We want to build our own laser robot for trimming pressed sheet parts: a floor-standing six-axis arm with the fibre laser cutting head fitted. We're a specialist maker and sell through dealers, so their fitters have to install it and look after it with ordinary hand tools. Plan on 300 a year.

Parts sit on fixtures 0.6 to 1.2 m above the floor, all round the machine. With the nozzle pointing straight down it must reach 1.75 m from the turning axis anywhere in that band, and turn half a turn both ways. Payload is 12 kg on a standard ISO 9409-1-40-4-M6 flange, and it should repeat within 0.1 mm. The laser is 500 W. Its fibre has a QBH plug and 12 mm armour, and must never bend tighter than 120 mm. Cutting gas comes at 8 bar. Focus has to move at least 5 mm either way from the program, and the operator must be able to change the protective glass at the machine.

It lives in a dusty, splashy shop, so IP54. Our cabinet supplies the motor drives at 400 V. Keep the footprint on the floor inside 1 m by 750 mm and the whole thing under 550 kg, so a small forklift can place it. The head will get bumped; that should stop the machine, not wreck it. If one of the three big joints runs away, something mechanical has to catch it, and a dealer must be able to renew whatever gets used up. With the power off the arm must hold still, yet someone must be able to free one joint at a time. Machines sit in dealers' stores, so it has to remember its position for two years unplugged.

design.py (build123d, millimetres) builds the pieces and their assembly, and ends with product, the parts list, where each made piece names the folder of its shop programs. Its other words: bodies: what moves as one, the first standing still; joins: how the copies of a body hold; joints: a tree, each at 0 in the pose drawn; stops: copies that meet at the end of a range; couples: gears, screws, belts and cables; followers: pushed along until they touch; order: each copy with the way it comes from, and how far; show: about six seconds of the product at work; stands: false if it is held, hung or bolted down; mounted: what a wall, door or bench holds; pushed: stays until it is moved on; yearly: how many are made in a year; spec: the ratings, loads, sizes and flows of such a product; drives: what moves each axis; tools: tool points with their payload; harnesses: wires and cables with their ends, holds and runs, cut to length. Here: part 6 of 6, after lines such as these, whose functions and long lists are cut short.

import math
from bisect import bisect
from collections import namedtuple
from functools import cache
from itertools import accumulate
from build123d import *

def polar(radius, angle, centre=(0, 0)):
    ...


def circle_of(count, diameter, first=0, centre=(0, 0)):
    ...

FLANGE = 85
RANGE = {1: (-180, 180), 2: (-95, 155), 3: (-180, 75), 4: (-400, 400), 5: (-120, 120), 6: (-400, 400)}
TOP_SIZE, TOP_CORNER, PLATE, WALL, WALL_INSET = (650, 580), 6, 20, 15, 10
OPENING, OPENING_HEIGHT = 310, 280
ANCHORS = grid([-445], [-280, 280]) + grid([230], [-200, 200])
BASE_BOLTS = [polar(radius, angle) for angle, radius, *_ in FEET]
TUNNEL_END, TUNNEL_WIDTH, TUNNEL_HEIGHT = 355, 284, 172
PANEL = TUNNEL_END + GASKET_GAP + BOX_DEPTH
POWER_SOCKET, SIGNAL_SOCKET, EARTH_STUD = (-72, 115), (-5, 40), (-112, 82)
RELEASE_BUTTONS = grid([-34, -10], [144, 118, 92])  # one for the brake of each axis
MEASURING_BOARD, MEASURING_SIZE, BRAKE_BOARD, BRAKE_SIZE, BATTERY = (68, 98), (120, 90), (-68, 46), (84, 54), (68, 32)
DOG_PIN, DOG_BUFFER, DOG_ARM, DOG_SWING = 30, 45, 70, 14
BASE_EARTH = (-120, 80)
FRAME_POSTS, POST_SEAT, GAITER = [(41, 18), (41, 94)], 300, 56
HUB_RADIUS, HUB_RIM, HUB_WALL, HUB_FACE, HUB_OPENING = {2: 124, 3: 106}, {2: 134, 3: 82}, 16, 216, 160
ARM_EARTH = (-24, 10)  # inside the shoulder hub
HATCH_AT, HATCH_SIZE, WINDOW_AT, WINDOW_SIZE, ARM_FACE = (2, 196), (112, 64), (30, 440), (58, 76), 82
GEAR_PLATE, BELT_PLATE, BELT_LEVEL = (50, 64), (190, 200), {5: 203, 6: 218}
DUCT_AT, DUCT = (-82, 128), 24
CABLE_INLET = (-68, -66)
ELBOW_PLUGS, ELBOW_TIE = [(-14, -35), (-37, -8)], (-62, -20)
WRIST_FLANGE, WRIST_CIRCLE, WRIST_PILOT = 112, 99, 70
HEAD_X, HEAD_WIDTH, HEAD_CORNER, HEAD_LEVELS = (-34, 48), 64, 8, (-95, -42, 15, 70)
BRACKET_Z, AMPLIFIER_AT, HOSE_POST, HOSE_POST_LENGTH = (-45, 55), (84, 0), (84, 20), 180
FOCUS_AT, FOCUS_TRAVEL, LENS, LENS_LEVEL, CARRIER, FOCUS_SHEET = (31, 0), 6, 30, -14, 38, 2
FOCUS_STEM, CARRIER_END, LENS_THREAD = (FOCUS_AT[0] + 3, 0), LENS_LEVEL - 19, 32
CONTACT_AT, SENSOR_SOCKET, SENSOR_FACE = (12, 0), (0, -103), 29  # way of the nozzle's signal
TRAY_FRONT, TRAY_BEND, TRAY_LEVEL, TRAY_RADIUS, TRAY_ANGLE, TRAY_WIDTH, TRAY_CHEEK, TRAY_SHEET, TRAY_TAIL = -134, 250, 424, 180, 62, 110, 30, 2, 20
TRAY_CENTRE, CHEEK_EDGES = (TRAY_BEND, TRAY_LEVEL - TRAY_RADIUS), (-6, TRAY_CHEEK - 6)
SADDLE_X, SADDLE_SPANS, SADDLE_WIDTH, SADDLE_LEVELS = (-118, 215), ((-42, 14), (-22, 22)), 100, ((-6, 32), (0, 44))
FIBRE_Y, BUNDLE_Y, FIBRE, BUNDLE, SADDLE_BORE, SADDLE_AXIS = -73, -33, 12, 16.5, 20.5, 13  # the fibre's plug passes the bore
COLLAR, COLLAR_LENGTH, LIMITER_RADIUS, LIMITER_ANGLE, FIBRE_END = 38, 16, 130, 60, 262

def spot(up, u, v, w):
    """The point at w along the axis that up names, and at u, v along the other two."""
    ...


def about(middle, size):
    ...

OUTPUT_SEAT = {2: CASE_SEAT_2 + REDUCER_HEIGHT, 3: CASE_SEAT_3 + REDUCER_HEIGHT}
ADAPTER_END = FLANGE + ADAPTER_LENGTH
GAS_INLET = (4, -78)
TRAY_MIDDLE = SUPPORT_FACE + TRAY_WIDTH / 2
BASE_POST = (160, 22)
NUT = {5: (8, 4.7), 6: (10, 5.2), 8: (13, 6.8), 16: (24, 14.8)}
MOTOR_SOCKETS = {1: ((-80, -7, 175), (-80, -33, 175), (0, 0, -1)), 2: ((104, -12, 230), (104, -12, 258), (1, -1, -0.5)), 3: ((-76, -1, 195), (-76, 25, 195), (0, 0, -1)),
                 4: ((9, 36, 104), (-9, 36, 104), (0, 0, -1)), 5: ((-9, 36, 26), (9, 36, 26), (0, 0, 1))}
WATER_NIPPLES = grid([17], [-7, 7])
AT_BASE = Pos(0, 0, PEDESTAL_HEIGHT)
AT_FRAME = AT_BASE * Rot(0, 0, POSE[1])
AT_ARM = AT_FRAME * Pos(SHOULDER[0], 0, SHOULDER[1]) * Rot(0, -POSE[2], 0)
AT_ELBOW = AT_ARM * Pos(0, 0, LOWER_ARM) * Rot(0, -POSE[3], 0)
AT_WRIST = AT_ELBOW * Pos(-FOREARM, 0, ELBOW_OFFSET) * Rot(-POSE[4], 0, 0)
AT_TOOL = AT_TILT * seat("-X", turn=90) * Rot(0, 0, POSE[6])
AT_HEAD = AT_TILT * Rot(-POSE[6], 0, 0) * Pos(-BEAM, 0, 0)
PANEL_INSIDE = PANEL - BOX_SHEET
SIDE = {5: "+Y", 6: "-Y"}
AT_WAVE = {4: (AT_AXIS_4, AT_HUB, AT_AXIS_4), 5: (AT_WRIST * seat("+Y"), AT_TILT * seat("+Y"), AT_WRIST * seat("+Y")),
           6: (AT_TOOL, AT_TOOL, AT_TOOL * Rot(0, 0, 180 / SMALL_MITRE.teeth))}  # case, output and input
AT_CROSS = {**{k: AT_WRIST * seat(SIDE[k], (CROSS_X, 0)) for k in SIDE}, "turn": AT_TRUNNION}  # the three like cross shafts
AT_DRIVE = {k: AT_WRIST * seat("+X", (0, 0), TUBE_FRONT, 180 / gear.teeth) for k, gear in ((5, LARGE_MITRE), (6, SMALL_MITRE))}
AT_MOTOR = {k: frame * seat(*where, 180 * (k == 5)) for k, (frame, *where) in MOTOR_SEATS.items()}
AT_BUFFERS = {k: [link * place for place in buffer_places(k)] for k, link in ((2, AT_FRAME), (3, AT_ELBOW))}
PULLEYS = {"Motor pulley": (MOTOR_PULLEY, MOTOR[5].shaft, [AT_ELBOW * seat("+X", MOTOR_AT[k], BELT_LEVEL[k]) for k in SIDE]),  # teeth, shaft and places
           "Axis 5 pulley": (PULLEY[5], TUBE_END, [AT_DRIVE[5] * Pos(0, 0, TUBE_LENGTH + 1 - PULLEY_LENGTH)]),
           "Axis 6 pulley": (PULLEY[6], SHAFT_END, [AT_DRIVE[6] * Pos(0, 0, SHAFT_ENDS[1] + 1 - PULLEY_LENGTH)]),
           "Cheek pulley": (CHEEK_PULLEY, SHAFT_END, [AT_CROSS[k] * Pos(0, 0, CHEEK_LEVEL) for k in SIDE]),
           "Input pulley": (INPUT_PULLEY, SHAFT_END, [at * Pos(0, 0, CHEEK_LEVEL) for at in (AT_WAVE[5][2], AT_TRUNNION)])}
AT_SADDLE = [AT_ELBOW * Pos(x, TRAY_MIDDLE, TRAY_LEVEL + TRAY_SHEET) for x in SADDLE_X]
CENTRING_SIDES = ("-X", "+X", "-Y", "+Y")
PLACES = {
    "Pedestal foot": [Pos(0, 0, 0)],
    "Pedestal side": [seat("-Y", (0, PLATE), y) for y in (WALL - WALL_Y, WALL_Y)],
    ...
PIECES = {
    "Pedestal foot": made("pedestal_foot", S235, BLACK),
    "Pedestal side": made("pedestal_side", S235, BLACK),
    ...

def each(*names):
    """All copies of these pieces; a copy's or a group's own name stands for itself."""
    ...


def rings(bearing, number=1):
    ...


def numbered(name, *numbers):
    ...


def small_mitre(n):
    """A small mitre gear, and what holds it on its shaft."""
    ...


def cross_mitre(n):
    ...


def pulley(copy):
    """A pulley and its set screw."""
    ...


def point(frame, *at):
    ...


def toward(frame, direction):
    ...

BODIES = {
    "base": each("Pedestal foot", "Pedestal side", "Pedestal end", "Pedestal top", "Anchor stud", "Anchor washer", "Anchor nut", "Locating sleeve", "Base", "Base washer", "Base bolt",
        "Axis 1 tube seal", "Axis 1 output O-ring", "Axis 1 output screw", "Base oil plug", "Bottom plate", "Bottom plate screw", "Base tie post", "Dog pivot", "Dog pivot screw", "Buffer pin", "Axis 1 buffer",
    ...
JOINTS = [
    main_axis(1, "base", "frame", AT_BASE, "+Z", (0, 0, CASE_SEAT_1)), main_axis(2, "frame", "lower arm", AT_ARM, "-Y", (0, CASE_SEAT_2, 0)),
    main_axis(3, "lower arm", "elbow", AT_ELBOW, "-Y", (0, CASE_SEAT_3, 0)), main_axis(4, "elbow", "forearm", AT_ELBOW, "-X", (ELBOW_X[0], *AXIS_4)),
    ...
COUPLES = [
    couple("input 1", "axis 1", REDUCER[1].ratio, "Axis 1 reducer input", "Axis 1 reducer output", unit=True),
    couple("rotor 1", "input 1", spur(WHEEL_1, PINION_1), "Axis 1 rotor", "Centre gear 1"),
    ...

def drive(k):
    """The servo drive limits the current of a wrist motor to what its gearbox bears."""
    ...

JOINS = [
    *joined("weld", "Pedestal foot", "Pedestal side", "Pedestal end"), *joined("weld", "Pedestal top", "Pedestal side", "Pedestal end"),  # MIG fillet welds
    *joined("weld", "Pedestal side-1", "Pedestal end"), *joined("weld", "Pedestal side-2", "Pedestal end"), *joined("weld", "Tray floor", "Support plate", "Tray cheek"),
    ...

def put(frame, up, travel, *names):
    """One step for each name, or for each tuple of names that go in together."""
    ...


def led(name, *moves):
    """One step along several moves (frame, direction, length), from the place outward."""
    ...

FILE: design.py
def fanned(name, frame, up, travel, points):
    """Copies that are brought in from the side, each from its own direction, and then set down."""
    return [step for copy, at in zip(each(name), points) for step in led(copy, (frame, up, travel), (frame, spot(up, *at, 0), 150))]


def through_opening(name):
    """The outer pair goes on from above, the inner pair through the pedestal's rear opening."""
    inner = [led(copy, (AT_BASE, "+Z", OPENING_HEIGHT - PLATE), (AT_BASE, (0, -y, 0), abs(y)), (AT_BASE, "+X", 150)) for copy, (_, y) in zip(each(name)[2:], ANCHORS[2:])]
    return put(AT_BASE, "+Z", 70, tuple(each(name)[:2])) + inner[0] + inner[1]


def group(name, first, *steps):
    return [{"group": name, "steps": [{"put": each(*first) if isinstance(first, tuple) else each(first)}, *(step for some in steps for step in some)]}]


def reducer_unit(k):
    return tuple(f"Axis {k} reducer {part}" for part in ("case", "output", "input"))


def motor_unit(k):
    return f"Axis {k} motor", f"Axis {k} rotor"


def cartridge(n, housing, at):
    """A cross shaft with its bearings and its mitre gear. The outer bearing is pressed onto the shaft first; an anvil backs the inner one as the shaft goes in."""
    spindle = group(f"spindle {n}", f"Cross shaft-{n}", put(at, "-Z", 50, rings("Cross bearing", 2 * n)))
    return spindle + group(f"cartridge {n}", housing, put(at, "-Z", 20, rings("Cross bearing", 2 * n - 1)), put(at, "+Z", 60, f"@spindle {n}"), put(at, "-Z", 30, f"Cross shaft shim-{n}"),
                           led(f"Cross shaft key-{2 * n - 1}", (at, "+X", 3), (at, "-Z", 30)), put(at, "+X", 50, f"Cross shaft key-{2 * n}"), put(at, "-Z", 30, *cross_mitre(n)))


def wound(*belts):
    """An endless belt is slipped on sideways while its motor or idler is slack"""
    return [{"put": [belt], "in_place": "wound"} for belt in each(*belts)]


def buffer_steps(k):
    return [step for n, at in enumerate(AT_BUFFERS[k], 1) for step in put(at, "+Z", 80, f"Axis {k} buffer-{n}", numbered(f"Buffer {k} screw", 2 * n - 1, 2 * n))]


def cheek_steps(k):
    n = k - 4
    return (put(AT_WRIST, SIDE[k], 30, f"@cheek pulley-{n}", f"@input pulley-{n}") + wound(f"Cheek belt-{n}")
            + put(AT_WRIST, SIDE[k], 40, f"@idler {k}", f"Eccentric screw-{n}", f"Wrist cover-{n}", "Far cover screw" if k == 5 else "Near cover screw"))


ORDER = [
    *(step for n, (housing, at) in enumerate(zip(each("Cartridge", "Trunnion"), AT_CROSS.values()), 1) for step in cartridge(n, housing, at)),
    *(step for copy, at in zip(each(*PULLEYS), PLACES["Pulley set screw"]) for step in group(copy.lower(), copy, put(at, "+Z", 25, pulley(copy)[1]))),
    *(step for k in SIDE for step in group(f"idler {k}", f"Eccentric-{k - 4}", put(AT_WRIST, SIDE[k], 20, rings("Idler bearing", k - 4)))),
    *(step for k in (4, 5) for step in group(f"reducer {k}", reducer_unit(k), put(AT_WAVE[k][2], "+X", 50, f"Reducer key-{k - 3}"))),
    *group("reducer 6", reducer_unit(6), put(AT_TOOL, "-Z", 30, "Shaft shim-2"), put(AT_WAVE[6][2], "+X", 50, "Reducer key-3"), put(AT_TOOL, "-Z", 30, *small_mitre(4))),
    *group("inner shaft", "Drive shaft", put(AT_WRIST, "-X", 30, "Front journal"), put(AT_WRIST, "+X", 30, "Rear journal")),
    *group("drive shafts", "Drive tube", put(AT_WRIST, "-X", 900, "@inner shaft"), put(AT_WRIST, "+X", 40, rings("Shaft bearing", 2)),
           put(AT_WRIST, "-X", 50, rings("Shaft bearing", 1), rings("Front tube bearing"), "Tube shim", "Shaft shim-1"), put(AT_DRIVE[5], "+X", 30, "Drive tube key-1"),
           put(AT_DRIVE[6], "+X", 30, "Drive shaft key-1"), put(AT_WRIST, "-X", 40, "Tube mitre gear", *small_mitre(1))),
    *group("wrist", "Wrist housing", put(AT_WRIST, "-Y", 20, rings("Tilt bearing")),
           put(AT_WRIST, "+Y", 60, "@cartridge 1", numbered("Cartridge screw", 1, 2, 3, 4)), put(AT_WRIST, "-Y", 60, "@cartridge 2", numbered("Cartridge screw", 5, 6, 7, 8)),
           put(AT_WRIST, "+X", 870, "@drive shafts", "Bearing retainer", "Retainer screw"), put(AT_TOOL, "+Z", 120, "Tilt housing"), put(AT_WRIST, "+Y", 60, "@reducer 5", "Axis 5 case screw"),
           put(AT_WRIST, "-Y", 110, "Axis 5 output screw", "@cartridge 3", "Trunnion screw"), put(AT_TOOL, "+Z", 80, "@reducer 6", "Axis 6 case screw", "Tool flange", "Axis 6 output screw"),
           cheek_steps(5), cheek_steps(6)),
    *group("belt plate", "Belt plate", put(AT_ELBOW, "-X", 130, ("Wrist motor-1", "Wrist rotor-1"), ("Wrist motor-2", "Wrist rotor-2")), put(AT_ELBOW, "+X", 50, "Wrist motor washer", "Wrist motor screw")),
    *group("upper arm", "Elbow housing", put(AT_ELBOW, "-X", 320, rings("Front forearm bearing"), "Axis 4 seal", "Forearm"),
           put(AT_ELBOW, "+X", 190, "Forearm hub", "Forearm screw", "@reducer 4", "Axis 4 output screw", "Case plate", "Case plate screw", "Axis 4 case screw", "Centre gear 4", "Gear plate dowel",
               "Gear plate", "Gear plate screw"),
           put(AT_ELBOW, "-X", 860, "@wrist"), fanned("Wrist screw", AT_WRIST, "+X", 40, circle_of(6, WRIST_CIRCLE, 30)),
           put(AT_ELBOW, "+X", 190, "Drive tube seal", motor_unit(4), "Axis 4 motor screw", "Belt plate post", "@belt plate", "Belt plate washer", "Belt plate screw"), put(AT_ELBOW, "+X", 50, rings("Rear tube bearing")),
           led("Drive tube key-2", (AT_DRIVE[5], "+X", 5), (AT_ELBOW, "+X", 50)), put(AT_ELBOW, "+X", 50, "@axis 5 pulley-1", "@motor pulley-1", "@motor pulley-2"),
           led("Drive shaft key-2", (AT_DRIVE[6], "+X", 5), (AT_ELBOW, "+X", 50)), put(AT_ELBOW, "+X", 50, "@axis 6 pulley-1"), wound("Axis 5 belt", "Axis 6 belt")),
    *group("elbow reducer", "Centre gear 3", put(AT_ELBOW, "+Y", 20, reducer_unit(3)), put(AT_ELBOW, "-Y", 30, "Centre gear 3 screw")),
    *group("elbow", "@upper arm", put(AT_ELBOW, "+Y", 140, "Cable tube 3", "Axis 3 case O-ring", "@elbow reducer", "Axis 3 case screw"), buffer_steps(3),
           put(AT_ELBOW, "-Y", 270, "Elbow oil plug", "Elbow tie post", "Axis 3 motor O-ring", motor_unit(3), "Axis 3 motor screw")),
    *group("base reducer", "Centre gear 1", put(AT_BASE, "-Z", 20, reducer_unit(1)), put(AT_BASE, "+Z", 30, "Centre gear 1 screw")),
    *group("gearbox", "Frame", put(AT_FRAME, "-Z", 170, "Cable tube 1", "Turn stop pin", "Axis 1 case O-ring", "@base reducer", "Axis 1 case screw"),
           put(AT_FRAME, "+Y", 130, "Axis 2 case O-ring", reducer_unit(2), "Axis 2 case screw"), buffer_steps(2),
           put(AT_FRAME, "-Y", 200, "Frame oil plug", "Neck screw", "Shoulder oil plug"), put(AT_FRAME, "+Z", 300, "Frame tie post", "Short tie post")),
    *group("bottom plate", "Bottom plate", put(AT_BASE, "+Z", 20, "Base tie post"), put(AT_BASE, "-Z", 20, "Bottom plate screw-7")),
    *group("foot", "Base", put(AT_BASE, "+Z", 80, "Axis 1 tube seal", "Axis 1 output O-ring", "Stop dog", "Dog pivot", "Dog pivot screw", "Buffer pin", "Axis 1 buffer", "@gearbox"),
           put(AT_BASE, "-Z", 180, "Axis 1 output screw", "Turret edge bush", "@bottom plate", tuple(each("Bottom plate screw")[:-1])), put(AT_BASE, "+X", 30, "Box gasket", "Base earth screw"), put(AT_BASE, "-X", 30, "Base oil plug")),
    *group("connector box", "Connector box", put(AT_BASE, "+X", 40, "Power socket", "Signal socket", "Brake release button", "Earth stud"),
           put(AT_BASE, "-X", 100, "Socket screw", "Button nut", "Earth nut-1", "Earth nut-2", "Battery", "Board spacer"), put(AT_BASE, "+X", 20, "Panel screw"),
           put(AT_BASE, "-X", 100, "Measuring board", "Brake board", "Board screw")),
    *group("lower arm", "Lower arm", put(AT_ARM, "-Y", 90, "Axis 3 tube seal", "Axis 3 output O-ring"),
           put(AT_ARM, "+Y", 90, "Arm earth screw")),
    *group("rear cover", "Rear cover", put(AT_ELBOW, "-X", 20, "Cover gasket")),
    *(step for n, (name, cover) in enumerate((("hatch", "Cable hatch"), ("window", "Arm cover")), 1)
      for step in group(name, cover, put(AT_ARM, "+Y", 20, f"Arm tie post-{n}"), put(AT_ARM, "-Y", 20, f"Arm post screw-{n}"))),
    *group("cable support", "Support plate", put(AT_ELBOW, "+Y", 20, "Tray floor", "Tray cheek")),
    *group("lens carrier", "Lens carrier", put(AT_HEAD, "-Z", 20, "Focusing lens", "Lens O-ring-2", "Lens ring"), put(AT_HEAD, "+Z", 20, "Focus arm", "Carrier screw")),
    *group("upper head", "Upper block", put(AT_HEAD, "-Z", 80, "Focus motor O-ring", ("Focus motor", "Focus rod"), "Focus motor screw", "Rod washer", "@lens carrier", "Rod collar", "Rod screw"),
           put(AT_HEAD, "+Z", 100, "Collimating lens", "Lens O-ring-1", "Collimator tube", "Collimator screw", ("Fibre socket", "Fibre plug", "Bend limiter"))),
    *group("drawer", "Window drawer", put(AT_HEAD, "-Z", 20, "Protective window", "Window seal"), put(AT_HEAD, "-X", 20, "Drawer O-ring", "Drawer front", "Drawer front screw")),
    *group("head", "Focus block", put(AT_HEAD, "+Z", 70, "Slide bush", ("Block dowel-3", "Block dowel-4"), "@upper head", "Upper block screw"),
           put(AT_HEAD, "-Z", 70, ("Block dowel-1", "Block dowel-2"), "Lower block", "Lower block screw", "Cone O-ring", "Sensor cone", "Cone washer", "Cone screw"),
           *(put(AT_HEAD, up, 40, screw) for up, screw in zip(CENTRING_SIDES, each("Centring screw"))), put(AT_HEAD, "+X", 40, "Gas elbow", "Sensor socket"),
           put(AT_HEAD, "-Z", 70, "Contact probe", "Ceramic O-ring", "Ceramic ring", "Lock ring", "Nozzle"), put(AT_HEAD, "-X", 70, "@drawer", "Drawer screw")),
    {"put": each("Pedestal foot")},
    *put(AT_BASE, "+Z", 480, "Pedestal side", "Pedestal end", "Pedestal top"),
    *put(AT_BASE, "-Z", 70, "Anchor stud"), *through_opening("Anchor washer"), *through_opening("Anchor nut"),  # the pedestal is set down over the studs
    *put(AT_BASE, "+Z", 70, "Locating sleeve", "@foot"), *fanned("Base washer", AT_BASE, "+Z", 10, BASE_BOLTS), *fanned("Base bolt", AT_BASE, "+Z", 60, BASE_BOLTS),
    *put(AT_FRAME, "+Z", 320, "Axis 1 motor O-ring", motor_unit(1), "Axis 1 motor screw"), *put(AT_FRAME, "-Y", 340, "Axis 2 motor O-ring", motor_unit(2), "Axis 2 motor screw"),
    *put(AT_ARM, "+Y", 120, "@lower arm", "Axis 2 output washer", "Axis 2 output screw"), *put(AT_ARM, "-Y", 120, "@elbow"), *put(AT_ARM, "+Y", 120, "Edge bush", "Axis 3 output washer", "Axis 3 output screw"),
    *put(AT_ARM, "-Y", 120, "@hatch", "Hatch screw", "@window", "Arm cover screw"), *put(AT_ARM, "+Y", 30, "Shoulder cover-1", "Shoulder cover-2", "Elbow cover", "Hub cover screw", "Grommet"),
    *put(AT_ARM, "-X", 30, "Arm damper", "Damper screw"), *put(AT_ELBOW, "-Z", 15, "Inlet grommet"), *put(AT_FRAME, "+Z", 20, "Turret grommet"),
    *put(AT_ELBOW, "+X", 200, "@rear cover", "Rear cover screw"), *put(AT_BASE, "+X", 100, "Box post", "@connector box", "Box screw"),
    *put(AT_ELBOW, "-Y", 160, "@cable support", "Support stiffener", "Support screw"), *put(AT_ELBOW, "+Y", 30, "Stiffener nut"),
    *put(AT_TOOL, "+Z", 120, "Tool dowel", "Tool adapter", "Adapter screw", "Collision sensor", "Sensor screw", "Tool spacer", "Spacer screw", "Head bracket", "Bracket screw", "@head", "Head screw"),
    *put(AT_HEAD, "-Y", 30, "Bracket side screw"), *put(AT_HEAD, "+Z", 120, "Height amplifier", "Amplifier screw", "Hose post"), *put(AT_ELBOW, "+Z", 60, "Front saddle", "Rear saddle", "Saddle washer", "Saddle screw"), *fanned("Saddle nut", AT_ELBOW, "-Z", 20, [(0, 1)] * 4),
    *put(AT_ELBOW, "-X", 30, "Fibre collar", "Hose collar")]

# Supplies, all from the controller's cabinet, which also holds the servo drives and the stop circuit that cuts them:
#   six servo drives, 400 V three-phase: 5, 8, 3, 1.4, 0.8 and 0.8 A (19 A peak), by the power socket to the power plugs of motors 1 to 6, each with its own earth core
#   24 V 2.8 A for the brakes: all switched by the controller, or one by its own release button through the brake board's fuse; from there a pair to each power plug
#   24 V 2 Ah battery in the cabinet: feeds the release buttons while that supply is off
#   24 V 0.2 A and RS-485: by the signal socket to the measuring board, which feeds and reads each resolver through three screened pairs and a plug of its own
#   thermistor relay, 2.5 V: by the power socket through the six motors; it stops the drives when a winding runs hot
#   3.6 V battery, about 0.1 mA: keeps the measuring board's count of turns
#   cutting controller: focus stepper (5 V 0.5 A) with its encoder, height amplifier (24 V 50 mA) and collision contact (24 V, in the stop circuit), all in the hose pack
PHASES = {1: (1, 5), 2: (1.5, 8), 3: (0.5, 3), 4: (0.5, 1.4), 5: (0.5, 0.8), 6: (0.5, 0.8)}  # mm2 and amps
FORK_REACH, FORK_TAILS = (92, 50), {2: (41, 61), 3: (44, 55), 4: (41, 44)}  # for the large motors and the small ones
BRAKE_AMPS = {1: 0.7, 2: 0.75, 3: 0.45, 4: 0.3, 5: 0.3, 6: 0.3}


def end(copy, by, frame, at, out, **more):
    return {"on": each(copy)[0], "by": by, "at": point(frame, *at), "out": toward(frame, out), **more}


def in_floor(x, y, out=(0, 0, 1)):
    return {"by": "open", "at": [x, y, 0], "out": list(out)}


def hold(frame, at, along, **by):
    return {**{how: each(copy)[0] for how, copy in by.items()}, "at": point(frame, *at), "along": toward(frame, along)}


def via(frame, *points):
    return [point(frame, *at) for at in points]


def motor_ends(k):
    """Power and brake share one plug; resolver and thermistor have another."""
    copy, (*mouths, out) = f"Axis {k} motor" if k < 5 else f"Wrist motor-{k - 4}", MOTOR_SOCKETS[min(k, 5)]
    return {f"{name} {k}": end(copy, plug, AT_MOTOR[k], mouth, out, row=toward(AT_MOTOR[k], "+X"), keyed="by the length of its branch and a coding key")
            for name, plug, mouth in zip(("motor", "resolver"), ("M17 7", "M12 12") if k < 4 else ("Mini-Fit 2x3", "Micro-Fit 2x6"), mouths)}


def motor_fork(k):
    """Where a motor's branch parts toward its two plugs."""
    first, second, out = map(Vector, MOTOR_SOCKETS[min(k, 5)])
    return hold(AT_MOTOR[k], tuple((first + second) / 2 + out.normalized() * FORK_REACH[k > 3]), tuple(-out))


def motor_tails(k):
    return [{"via": [f"fork {k}", length, f"{name} {k}"], "cover": "orange sleeve" if k < 3 else "sleeve"} for name, length in zip(("motor", "resolver"), FORK_TAILS[min(k, 4)])]


def motor_wires(k):
    size, amps = PHASES[k]
    phases = [[f"{phase}{k}", f"power.{4 * k - 3 + n}", f"motor {k}.{n + 1}", f"{size} mm2 {colour} flex 600 V", amps] for n, (phase, colour) in enumerate(zip("UVW", ("brown", "black", "grey")))]
    return [*phases, ["PE", f"power.{4 * k}", f"motor {k}.4", f"{size} mm2 green-yellow flex 600 V"],
            [f"BRAKE{k}", f"brakes.{k}", f"motor {k}.5", "0.25 mm2 red flex 600 V", BRAKE_AMPS[k]], ["GND", f"brakes.{k + 6}", f"motor {k}.6", "0.25 mm2 blue flex 600 V", BRAKE_AMPS[k]]]


def thermistor_wires():
    """One loop through the windings of all six motors."""
    pins = ["power.29", *(f"resolver {k}.{pin}" for k in RANGE for pin in (10, 11)), "power.30"]
    return [[f"PTC{n}", start, stop, "0.25 mm2 white flex 600 V", 0.01] for n, (start, stop) in enumerate(zip(pins[::2], pins[1::2]))]


def resolver_plug(k):
    """Two resolvers share a plug at the measuring board."""
    return f"J{3 + (k - 1) // 2}"


def resolver_pins(k):
    """For each pair of a resolver, the nets of its two cores and its screen on the pins of that plug."""
    windings = (f"EXC_{resolver_plug(k)}", f"SIN{k}", f"COS{k}")
    return [{9 * ((k - 1) % 2) + 3 * n + pin: net for pin, net in enumerate((f"{winding}_P", f"{winding}_N", "GND"), 1)} for n, winding in enumerate(windings)]


def resolver_cables(k):
    return [cable("2x0.14 screened robot cable, twisted pair", 2.8, f"resolvers {resolver_plug(k)}", f"resolver {k}", pins.values(), pins, 3 * n + 1, colours=("white", "brown", "grey drain"))
            for n, pins in enumerate(resolver_pins(k))]


def cable(kind, d, start, stop, nets=(), pins=None, first=1, amps=0.05, colours=("white", "brown", "green", "yellow", "grey", "pink", "blue", "red")):
    cores = [[net, str(pin), str(first + n), colours[n], amps] for n, (net, pin) in enumerate(zip(nets, pins or range(1, 9)))]
    return {"kind": kind, "d": d, "from": start, "to": stop, **({"cores": cores} if cores else {})}


def on_board(board, ref, **more):
    return {"board": each(board)[0], "ref": ref, **more}


def length_of(points):
    return round(1.005 * sum(math.dist(a, b) for a, b in zip(points, points[1:])), -1)


def collar_hold(name, y):
    return hold(AT_SADDLE[0], (SADDLE_SPANS[0][0] - COLLAR_LENGTH / 2, y - TRAY_MIDDLE, SADDLE_AXIS), "+X", by=name)


def over_tray(start, at, collar, y, d, front, back, loop, **cover):
    """One run from the head to its stop collar, through the two saddles, down behind the arm, and round a spare loop on the floor; and its end there."""
    level, centre = TRAY_LEVEL + TRAY_SHEET + SADDLE_AXIS, TRAY_CENTRE
    tray = [(SADDLE_X[0] + 30, level), *((x, level) for x in about(SADDLE_X[1], 64)), *(polar(TRAY_RADIUS + TRAY_SHEET + d / 2 + 3, angle, centre) for angle in (70, 50, 30))]
    spare = [[*(round(v) for v in polar(loop, angle, SPARE_LOOP)), z] for angle, z in zip(range(90, -121, -30), (320, 220, 150, 100, 70, 40, 20, 0))]
    front, rear = list(map(list, front)), [*via(AT_ELBOW, *((x, y, z) for x, z in tray)), *([x, y, z] for x, z in back), *spare]
    return {"via": [start, length_of([at, *front, collar["at"]]), *front, "collar", length_of([collar["at"], *rear]), *rear[:-1], "floor"], **cover}, in_floor(*rear[-1][:2], (1, 0, 0))


def floor_cable(name, at, hood, side, kind, d):
    start = point(AT_BASE, PANEL + hood, *at)
    points = [[start[0] + x, at[0] + side * aside, start[2] - drop] for x, aside, drop in ((80, 4, 20), (150, 20, 95), (180, 36, 220), (180, 50, start[2]))]
    return {"name": f"{name} floor cable", "ends": {"hood": end(f"{name} socket", "lead", AT_BASE, (PANEL + hood, *at), "+X"), "floor": in_floor(*points[-1][:2])},
            "runs": [["hood", length_of([start, *points]), *points[:-1], "floor"]], "cables": [cable(kind, d, "floor", "hood")]}


HEAD_TIE = (HOSE_POST[0], HOSE_POST[1] - 14, BRACKET_Z[1] + HOSE_POST_LENGTH - 10)  # the post takes the hose pack's pull off the fibre's plug
# The weight of their tails draws fibre and hose pack back until their collars meet the front saddle, so the bows to the head keep their length and the plug takes no pull.
# When the wrist needs more, a collar leaves the saddle and its cable draws on the spare loop, from where it goes on to the laser source
# With them fitted, the cell's zone limits keep head and tray off the floor and the frame, and axes 4 and 6 together within half a turn either way
SPARE_LOOP = (960, -480)
FIBRE_COLLAR, HOSE_COLLAR = collar_hold("Fibre collar", FIBRE_Y), collar_hold("Hose collar", BUNDLE_Y)
AT_LIMITER_END = AT_HEAD * Pos(LIMITER_RADIUS, 0, FIBRE_END) * Rot(0, LIMITER_ANGLE, 0) * Pos(-LIMITER_RADIUS, 0, 0)
FIBRE_RUN, FIBRE_FLOOR = over_tray("head", point(AT_LIMITER_END, 0, 0, 0), FIBRE_COLLAR, FIBRE_Y, FIBRE,
                                   [(-1210, 0, 1897), (-1060, -10, 1895), (-905, -20, 1875), (-735, -40, 1880), (-615, -55, 1915), (-515, FIBRE_Y, 1962)],
                                   [(290, 1930), (300, 1800), (300, 1620), (320, 1430), (365, 1230), (440, 1035), (575, 790), (760, 520)], 460)

HOSE_RUN, HOSE_FLOOR = over_tray("tie", point(AT_HEAD, *HEAD_TIE), HOSE_COLLAR, BUNDLE_Y, BUNDLE,
                                 [(-1200, 0, 1750), (-1140, -5, 1735), (-1060, 0, 1690), (-980, 0, 1650), (-900, 0, 1640), (-790, -10, 1665), (-705, -20, 1715), (-610, -30, 1825), (-515, BUNDLE_Y, 1950)],
                                 [(255, 1920), (280, 1750), (310, 1450), (365, 1235), (475, 980), (615, 765), (780, 520)], 540, cover="sleeve")
AT_SENSOR = AT_TOOL * Pos(0, 0, ADAPTER_END)
# Through axes 1 and 3 the cores lie loose and greased, so that they wind round each other; each stretch is tied untwisted at the middle of its axis's range
HARNESSES = [
    {"name": "Arm harness", "after": "Axis 3 output screw-1",
     "ends": {"power": end("Connector box", "M40 30", AT_BASE, (PANEL - 14, *POWER_SOCKET), "-X", drawn="Power socket-1", amps=13, fitted_in_place=True),
              "earth": end("Earth stud", "ring M5", AT_BASE, (PANEL_INSIDE - NUT[5][1], *EARTH_STUD), "+Y", row=[-1, 0, 0]),
              "base earth": end("Base earth screw", "ring M6", AT_BASE, (TUNNEL_END, *BASE_EARTH), "+Y", row=[1, 0, 0]),
              "arm earth": end("Arm earth screw", "ring M6", AT_ARM, (ARM_EARTH[0], OUTPUT_SEAT[2] + HUB_WALL, ARM_EARTH[1]), "+Z", row=toward(AT_ARM, "+Y")),
              "brake supply": on_board("Brake board", "J1"), "brakes": on_board("Brake board", "J3", keyed="by a coding key"),
              **{f"resolvers {resolver_plug(k)}": on_board("Measuring board", resolver_plug(k), keyed="by a coding key") for k in RANGE},
              **{name: motor_end for k in RANGE for name, motor_end in motor_ends(k).items()}},
     "holds": {"power side": hold(AT_BASE, (320, -60, 70), "-X"), "signal side": hold(AT_BASE, (320, 60, 95), "-X"), "tunnel": hold(AT_BASE, (225, 0, 42), "-X"),
               "base": hold(AT_BASE, (BASE_POST[0], BASE_POST[1] - 18, 30), (-1, 0, -0.1), tie="Base tie post"),
               "turret": hold(AT_FRAME, (FRAME_POSTS[0][0], FRAME_POSTS[0][1] - 18, 392), (1, 0, 0.3), tie="Frame tie post"),
               "shoulder": hold(AT_FRAME, (FRAME_POSTS[1][0] - 14, FRAME_POSTS[1][1] - 8, 314), (-0.9, 1, -0.2), tie="Short tie post"),
               "window": hold(AT_ARM, (WINDOW_AT[0] + 16, 155, WINDOW_AT[1]), "+Z", tie="Arm tie post-2"),
               "arm": hold(AT_ARM, (HATCH_AT[0] + 16, 160, HATCH_AT[1]), "+Z", tie="Arm tie post"), "hub": hold(AT_ELBOW, (-5, -28, -5), (-0.4, -1, -0.4)),
               "elbow": hold(AT_ELBOW, (ELBOW_TIE[0] + 9, -68, ELBOW_TIE[1] + 11), (-1, -0.1, 0.8), tie="Elbow tie post"),
               "motors": hold(AT_ELBOW, (GEAR_PLATE[1] + 8, *DUCT_AT), "+X"), **{f"fork {k}": motor_fork(k) for k in RANGE if k > 1}},
     "runs": [["power", 125, "power side"], ["earth", 140, "power side"], ["base earth", 70, "power side"],
              ["brake supply", 100, "power side"], ["brakes", 100, "power side"], ["power side", 170, "tunnel"],
              *([f"resolvers {resolver_plug(k)}", 110, "signal side"] for k in (1, 3, 5)), ["signal side", 170, "tunnel"],
              {"via": ["tunnel", 68, "base"], "cover": "sleeve"}, ["base", 515, *via(AT_BASE, (60, 0, 26), (12, 0, 55), (0, 0, 110), (0, 0, 345)), "turret"],
              *({"via": ["turret", length, plug], "cover": "orange sleeve"} for plug, length in (("motor 1", 57), ("resolver 1", 80))),
              {"via": ["turret", 270, *via(AT_FRAME, (76, -20, 390), (72, -65, 368), (50, -125, 348), (40, -185, 355)), "fork 2"], "cover": "orange sleeve"},
              {"via": ["turret", 190, *via(AT_FRAME, (82, 22, 376), (62, 48, 328)), "shoulder",
                       640, *via(AT_FRAME, (-30, 150, 304), (-44, 205, 303), (-70, 280, 335), (-135, 282, 425)), *via(AT_ARM, (0, 218, 0), (4, 180, 50), (12, 172, 130)), "arm", 252, "window"], "cover": "sleeve"},
              ["window", 490, *via(AT_ARM, (20, 180, 590), (5, 194, 645), (0, 188, 685), (0, 150, 700), (0, 20, 700)), "hub"],
              {"via": ["hub", 72, "elbow", 270, *via(AT_ELBOW, (*CABLE_INLET, 40), (-58, -76, 102), (-20, *DUCT_AT)), "motors"], "cover": "sleeve"},
              ["arm", 225, "arm earth"], {"via": ["hub", 95, "fork 3"], "cover": "sleeve"},
              *({"via": ["motors", length, f"fork {k}"], "cover": "sleeve"} for k, length in ((4, 145), (5, 57), (6, 54))), *(run for k in RANGE if k > 1 for run in motor_tails(k))],
     "wires": [*(wire for k in RANGE for wire in motor_wires(k)), *thermistor_wires(), ["PE", "power.28", "earth.1", "1.5 mm2 green-yellow flex"], ["PE", "earth.1", "base earth.1", "1.5 mm2 green-yellow flex"],
               ["PE", "base earth.1", "arm earth.1", "1.5 mm2 green-yellow flex"],
               *([net, f"power.{25 + n}", f"brake supply.{n + 1}", f"0.5 mm2 {colour} flex", 2.8] for n, (net, colour) in enumerate((("+24V", "orange"), ("GND", "blue"), ("BRAKE", "red"))))],
     "cables": [pair for k in RANGE for pair in resolver_cables(k)]},
    {"name": "Measuring link", "after": "Board screw-1",
     "ends": {"socket": end("Connector box", "M17 6", AT_BASE, (PANEL - 14, *SIGNAL_SOCKET), "-X", drawn="Signal socket-1"), "board": on_board("Measuring board", "J1")},
     "runs": [{"via": ["socket", 115, "board"], "cover": "twisted"}],
     "wires": [[net, f"socket.{n + 1}", f"board.{n + 1}", f"0.25 mm2 {colour} flex", 0.2] for n, (net, colour) in enumerate((("+24V", "red"), ("GND", "blue"), ("RS485_A", "white"), ("RS485_B", "green")))]},
    {"name": "Battery lead", "after": "Board screw-1",
     "ends": {"battery": end("Battery", "lead", AT_BASE, (PANEL_INSIDE - 18, *BATTERY), "-X"), "board": on_board("Measuring board", "J2")}, "runs": [["battery", 115, "board"]],
     "wires": [["VBAT", "battery.1", "board.1", "AWG24 red", 0.02], ["GND", "battery.2", "board.2", "AWG24 black", 0.02]]},
    {"name": "Release button lead", "after": "Board screw-1",
     "ends": {**{f"button {k}": end(f"Brake release button-{k}", "solder", AT_BASE, (PANEL - 28, *at), "-X", pitch=6, row=[0, 1, 0]) for k, at in zip(RANGE, RELEASE_BUTTONS)},
              "board": on_board("Brake board", "J2", keyed="by a coding key")},
     "holds": {"buttons": hold(AT_BASE, (PANEL - 70, -22, 84), "+Z")},
     "runs": [{"via": ["board", 65, "buttons"], "cover": "ties"}, *(["buttons", length, f"button {k}"] for k, length in zip(RANGE, 2 * (85, 60, 46)))],
     "wires": [wire for k, amps in BRAKE_AMPS.items() for wire in ([f"BRAKE{k}", f"button {k}.1", f"board.{k + 6}", "0.5 mm2 red flex", amps],
                                                                   ["RELEASE", f"button {k}.2", f"board.{k}", "0.5 mm2 orange flex", amps])]},
    {"name": "Laser fibre", "after": "Saddle nut-4",
     "ends": {"head": end("Bend limiter", "lead", AT_LIMITER_END, (0, 0, 0), "+Z"), "floor": FIBRE_FLOOR}, "holds": {"collar": FIBRE_COLLAR}, "runs": [FIBRE_RUN],
     "cables": [cable("yellow laser fibre in torsion-rated robot armour", FIBRE, "floor", "head")]},
    {"name": "Hose pack", "after": "Saddle nut-4",
     "ends": {**{f"water {n + 1}": end("Fibre socket", "fitting", AT_HEAD, (*at, 170), "+Z") for n, at in enumerate(WATER_NIPPLES)},
              "gas": end("Gas elbow", "fitting", AT_HEAD, (HEAD_X[1] + 10, GAS_INLET[0] + 20, GAS_INLET[1]), "+Y"),
              "focus": end("Focus motor", "M8 8", AT_HEAD, (*FOCUS_STEM, HEAD_LEVELS[2] + 64), "+Z"),
              "height": end("Height amplifier", "M8 4", AT_HEAD, (*AMPLIFIER_AT, BRACKET_Z[1] + 14), "+Z"),
              "collision": end("Collision sensor", "lead", AT_SENSOR, (-55, 7, 24), "+Y"), "floor": HOSE_FLOOR},
     "holds": {"tie": hold(AT_HEAD, HEAD_TIE, (1, 0, 0.6), tie="Hose post"), "collar": HOSE_COLLAR},
     "runs": [["water 1", 100, "tie"], ["water 2", 95, "tie"], ["gas", 360, *via(AT_HEAD, (58, 55, -50), (50, 48, 80), (42, 24, 175)), "tie"], ["focus", 140, "tie"],
              ["height", 145, *via(AT_HEAD, (62, 0, 170)), "tie"], ["collision", 415, *via(AT_HEAD, (215, 65, -30), (160, 55, 70), (62, 34, 165)), "tie"], HOSE_RUN],
     "cables": [*(cable("black PU hose 6x4", 6, "floor", fitting) for fitting in ("water 1", "water 2", "gas")),
                cable("8x0.25 screened robot cable", 5.8, "floor", "focus", ("A+", "A-", "B+", "B-", "+24V", "GND", "ENC_A", "ENC_B"), amps=0.5),
                cable("white 3x0.14 screened robot cable", 4.2, "floor", "height", ("+24V", "GND", "HEIGHT"), (9, 10, 11)),
                cable("2x0.25 robot cable", 4, "floor", "collision", ("STOP_1", "STOP_2"), (12, 13))]},
    floor_cable("Power", POWER_SOCKET, 104, -1, "ready-made 30x1.5 screened floor cable", 22), floor_cable("Signal", SIGNAL_SOCKET, 76, 1, "ready-made 6x0.25 screened floor cable", 8),
    {"name": "Nozzle sensor lead",
     "ends": {"amplifier": end("Height amplifier", "SMA", AT_HEAD, (*AMPLIFIER_AT, BRACKET_Z[0] + 1), "-Z"), "head": end("Sensor socket", "SMA", AT_HEAD, (SENSOR_FACE + 9, *SENSOR_SOCKET), "+X")},
     "runs": [["amplifier", 64, "head"]], "cables": [cable("coax RG178", 1.8, "amplifier", "head")]}]


def move(seconds, *angles, focus=0):
    return {"move": {**{f"axis {k + 1}": angle for k, angle in enumerate(angles)}, "focus": focus}, "seconds": seconds}


product = {
    "name": "Six-axis laser cutting robot arm",
    "yearly": 300,
    "pieces": PIECES,
    "bodies": BODIES,
    "joins": JOINS,
    "joints": JOINTS,
    "couples": COUPLES,
    "followers": [{"joint": "stop dog", "between": ["Stop dog-1", "Turn stop pin-1"], "pushed": True}],
    "stops": [{"joint": "focus", "at": -FOCUS_TRAVEL, "between": ["Lens carrier-1", "Focus block-1"]}, {"joint": "focus", "at": FOCUS_TRAVEL, "between": ["Focus rod-1", "Focus motor-1"]},
              {"joint": "stop dog", "at": -DOG_SWING, "between": ["Stop dog-1", "Axis 1 buffer-1"]}, {"joint": "stop dog", "at": DOG_SWING, "between": ["Stop dog-1", "Axis 1 buffer-2"]}],
    "drives": [*(drive(k) for k in RANGE), {"joint": "focus", "by": each("Focus motor", "Focus rod"), "rated": 20, "peak": 40, "speed": 30}],
    "tools": [{"on": "Tool flange-1", "at": point(AT_TOOL, 0, 0, FLANGE), "payload_kg": 12}],
    "order": ORDER,
    "harnesses": HARNESSES,
    "show": [move(1.3, 0, 14, -10, 0, -14, 0, focus=-6), move(1.1, 30, 32, -27, 20, -18, -38, focus=-3), move(1.1, 0, 48, -47, 0, -12, 0, focus=2),
             move(1.1, -30, 32, -29, -20, -18, 38, focus=6), move(1.1, 0, 6, 0, 0, -42, 0), move(1.3, 0, 0, 0, 0, 0, 0)],
    "stands": False,
    "mounted": each("Pedestal foot", "Anchor stud"),
    # 250 kg of arm; the pedestal (235 kg) and the cutting equipment (10 kg) are estimates
    "spec": {"grams": 495000, "volts": 400, "watts": 600, "ip": 54, "mates": [["Tool flange-1", "PCD 40"]]},
}
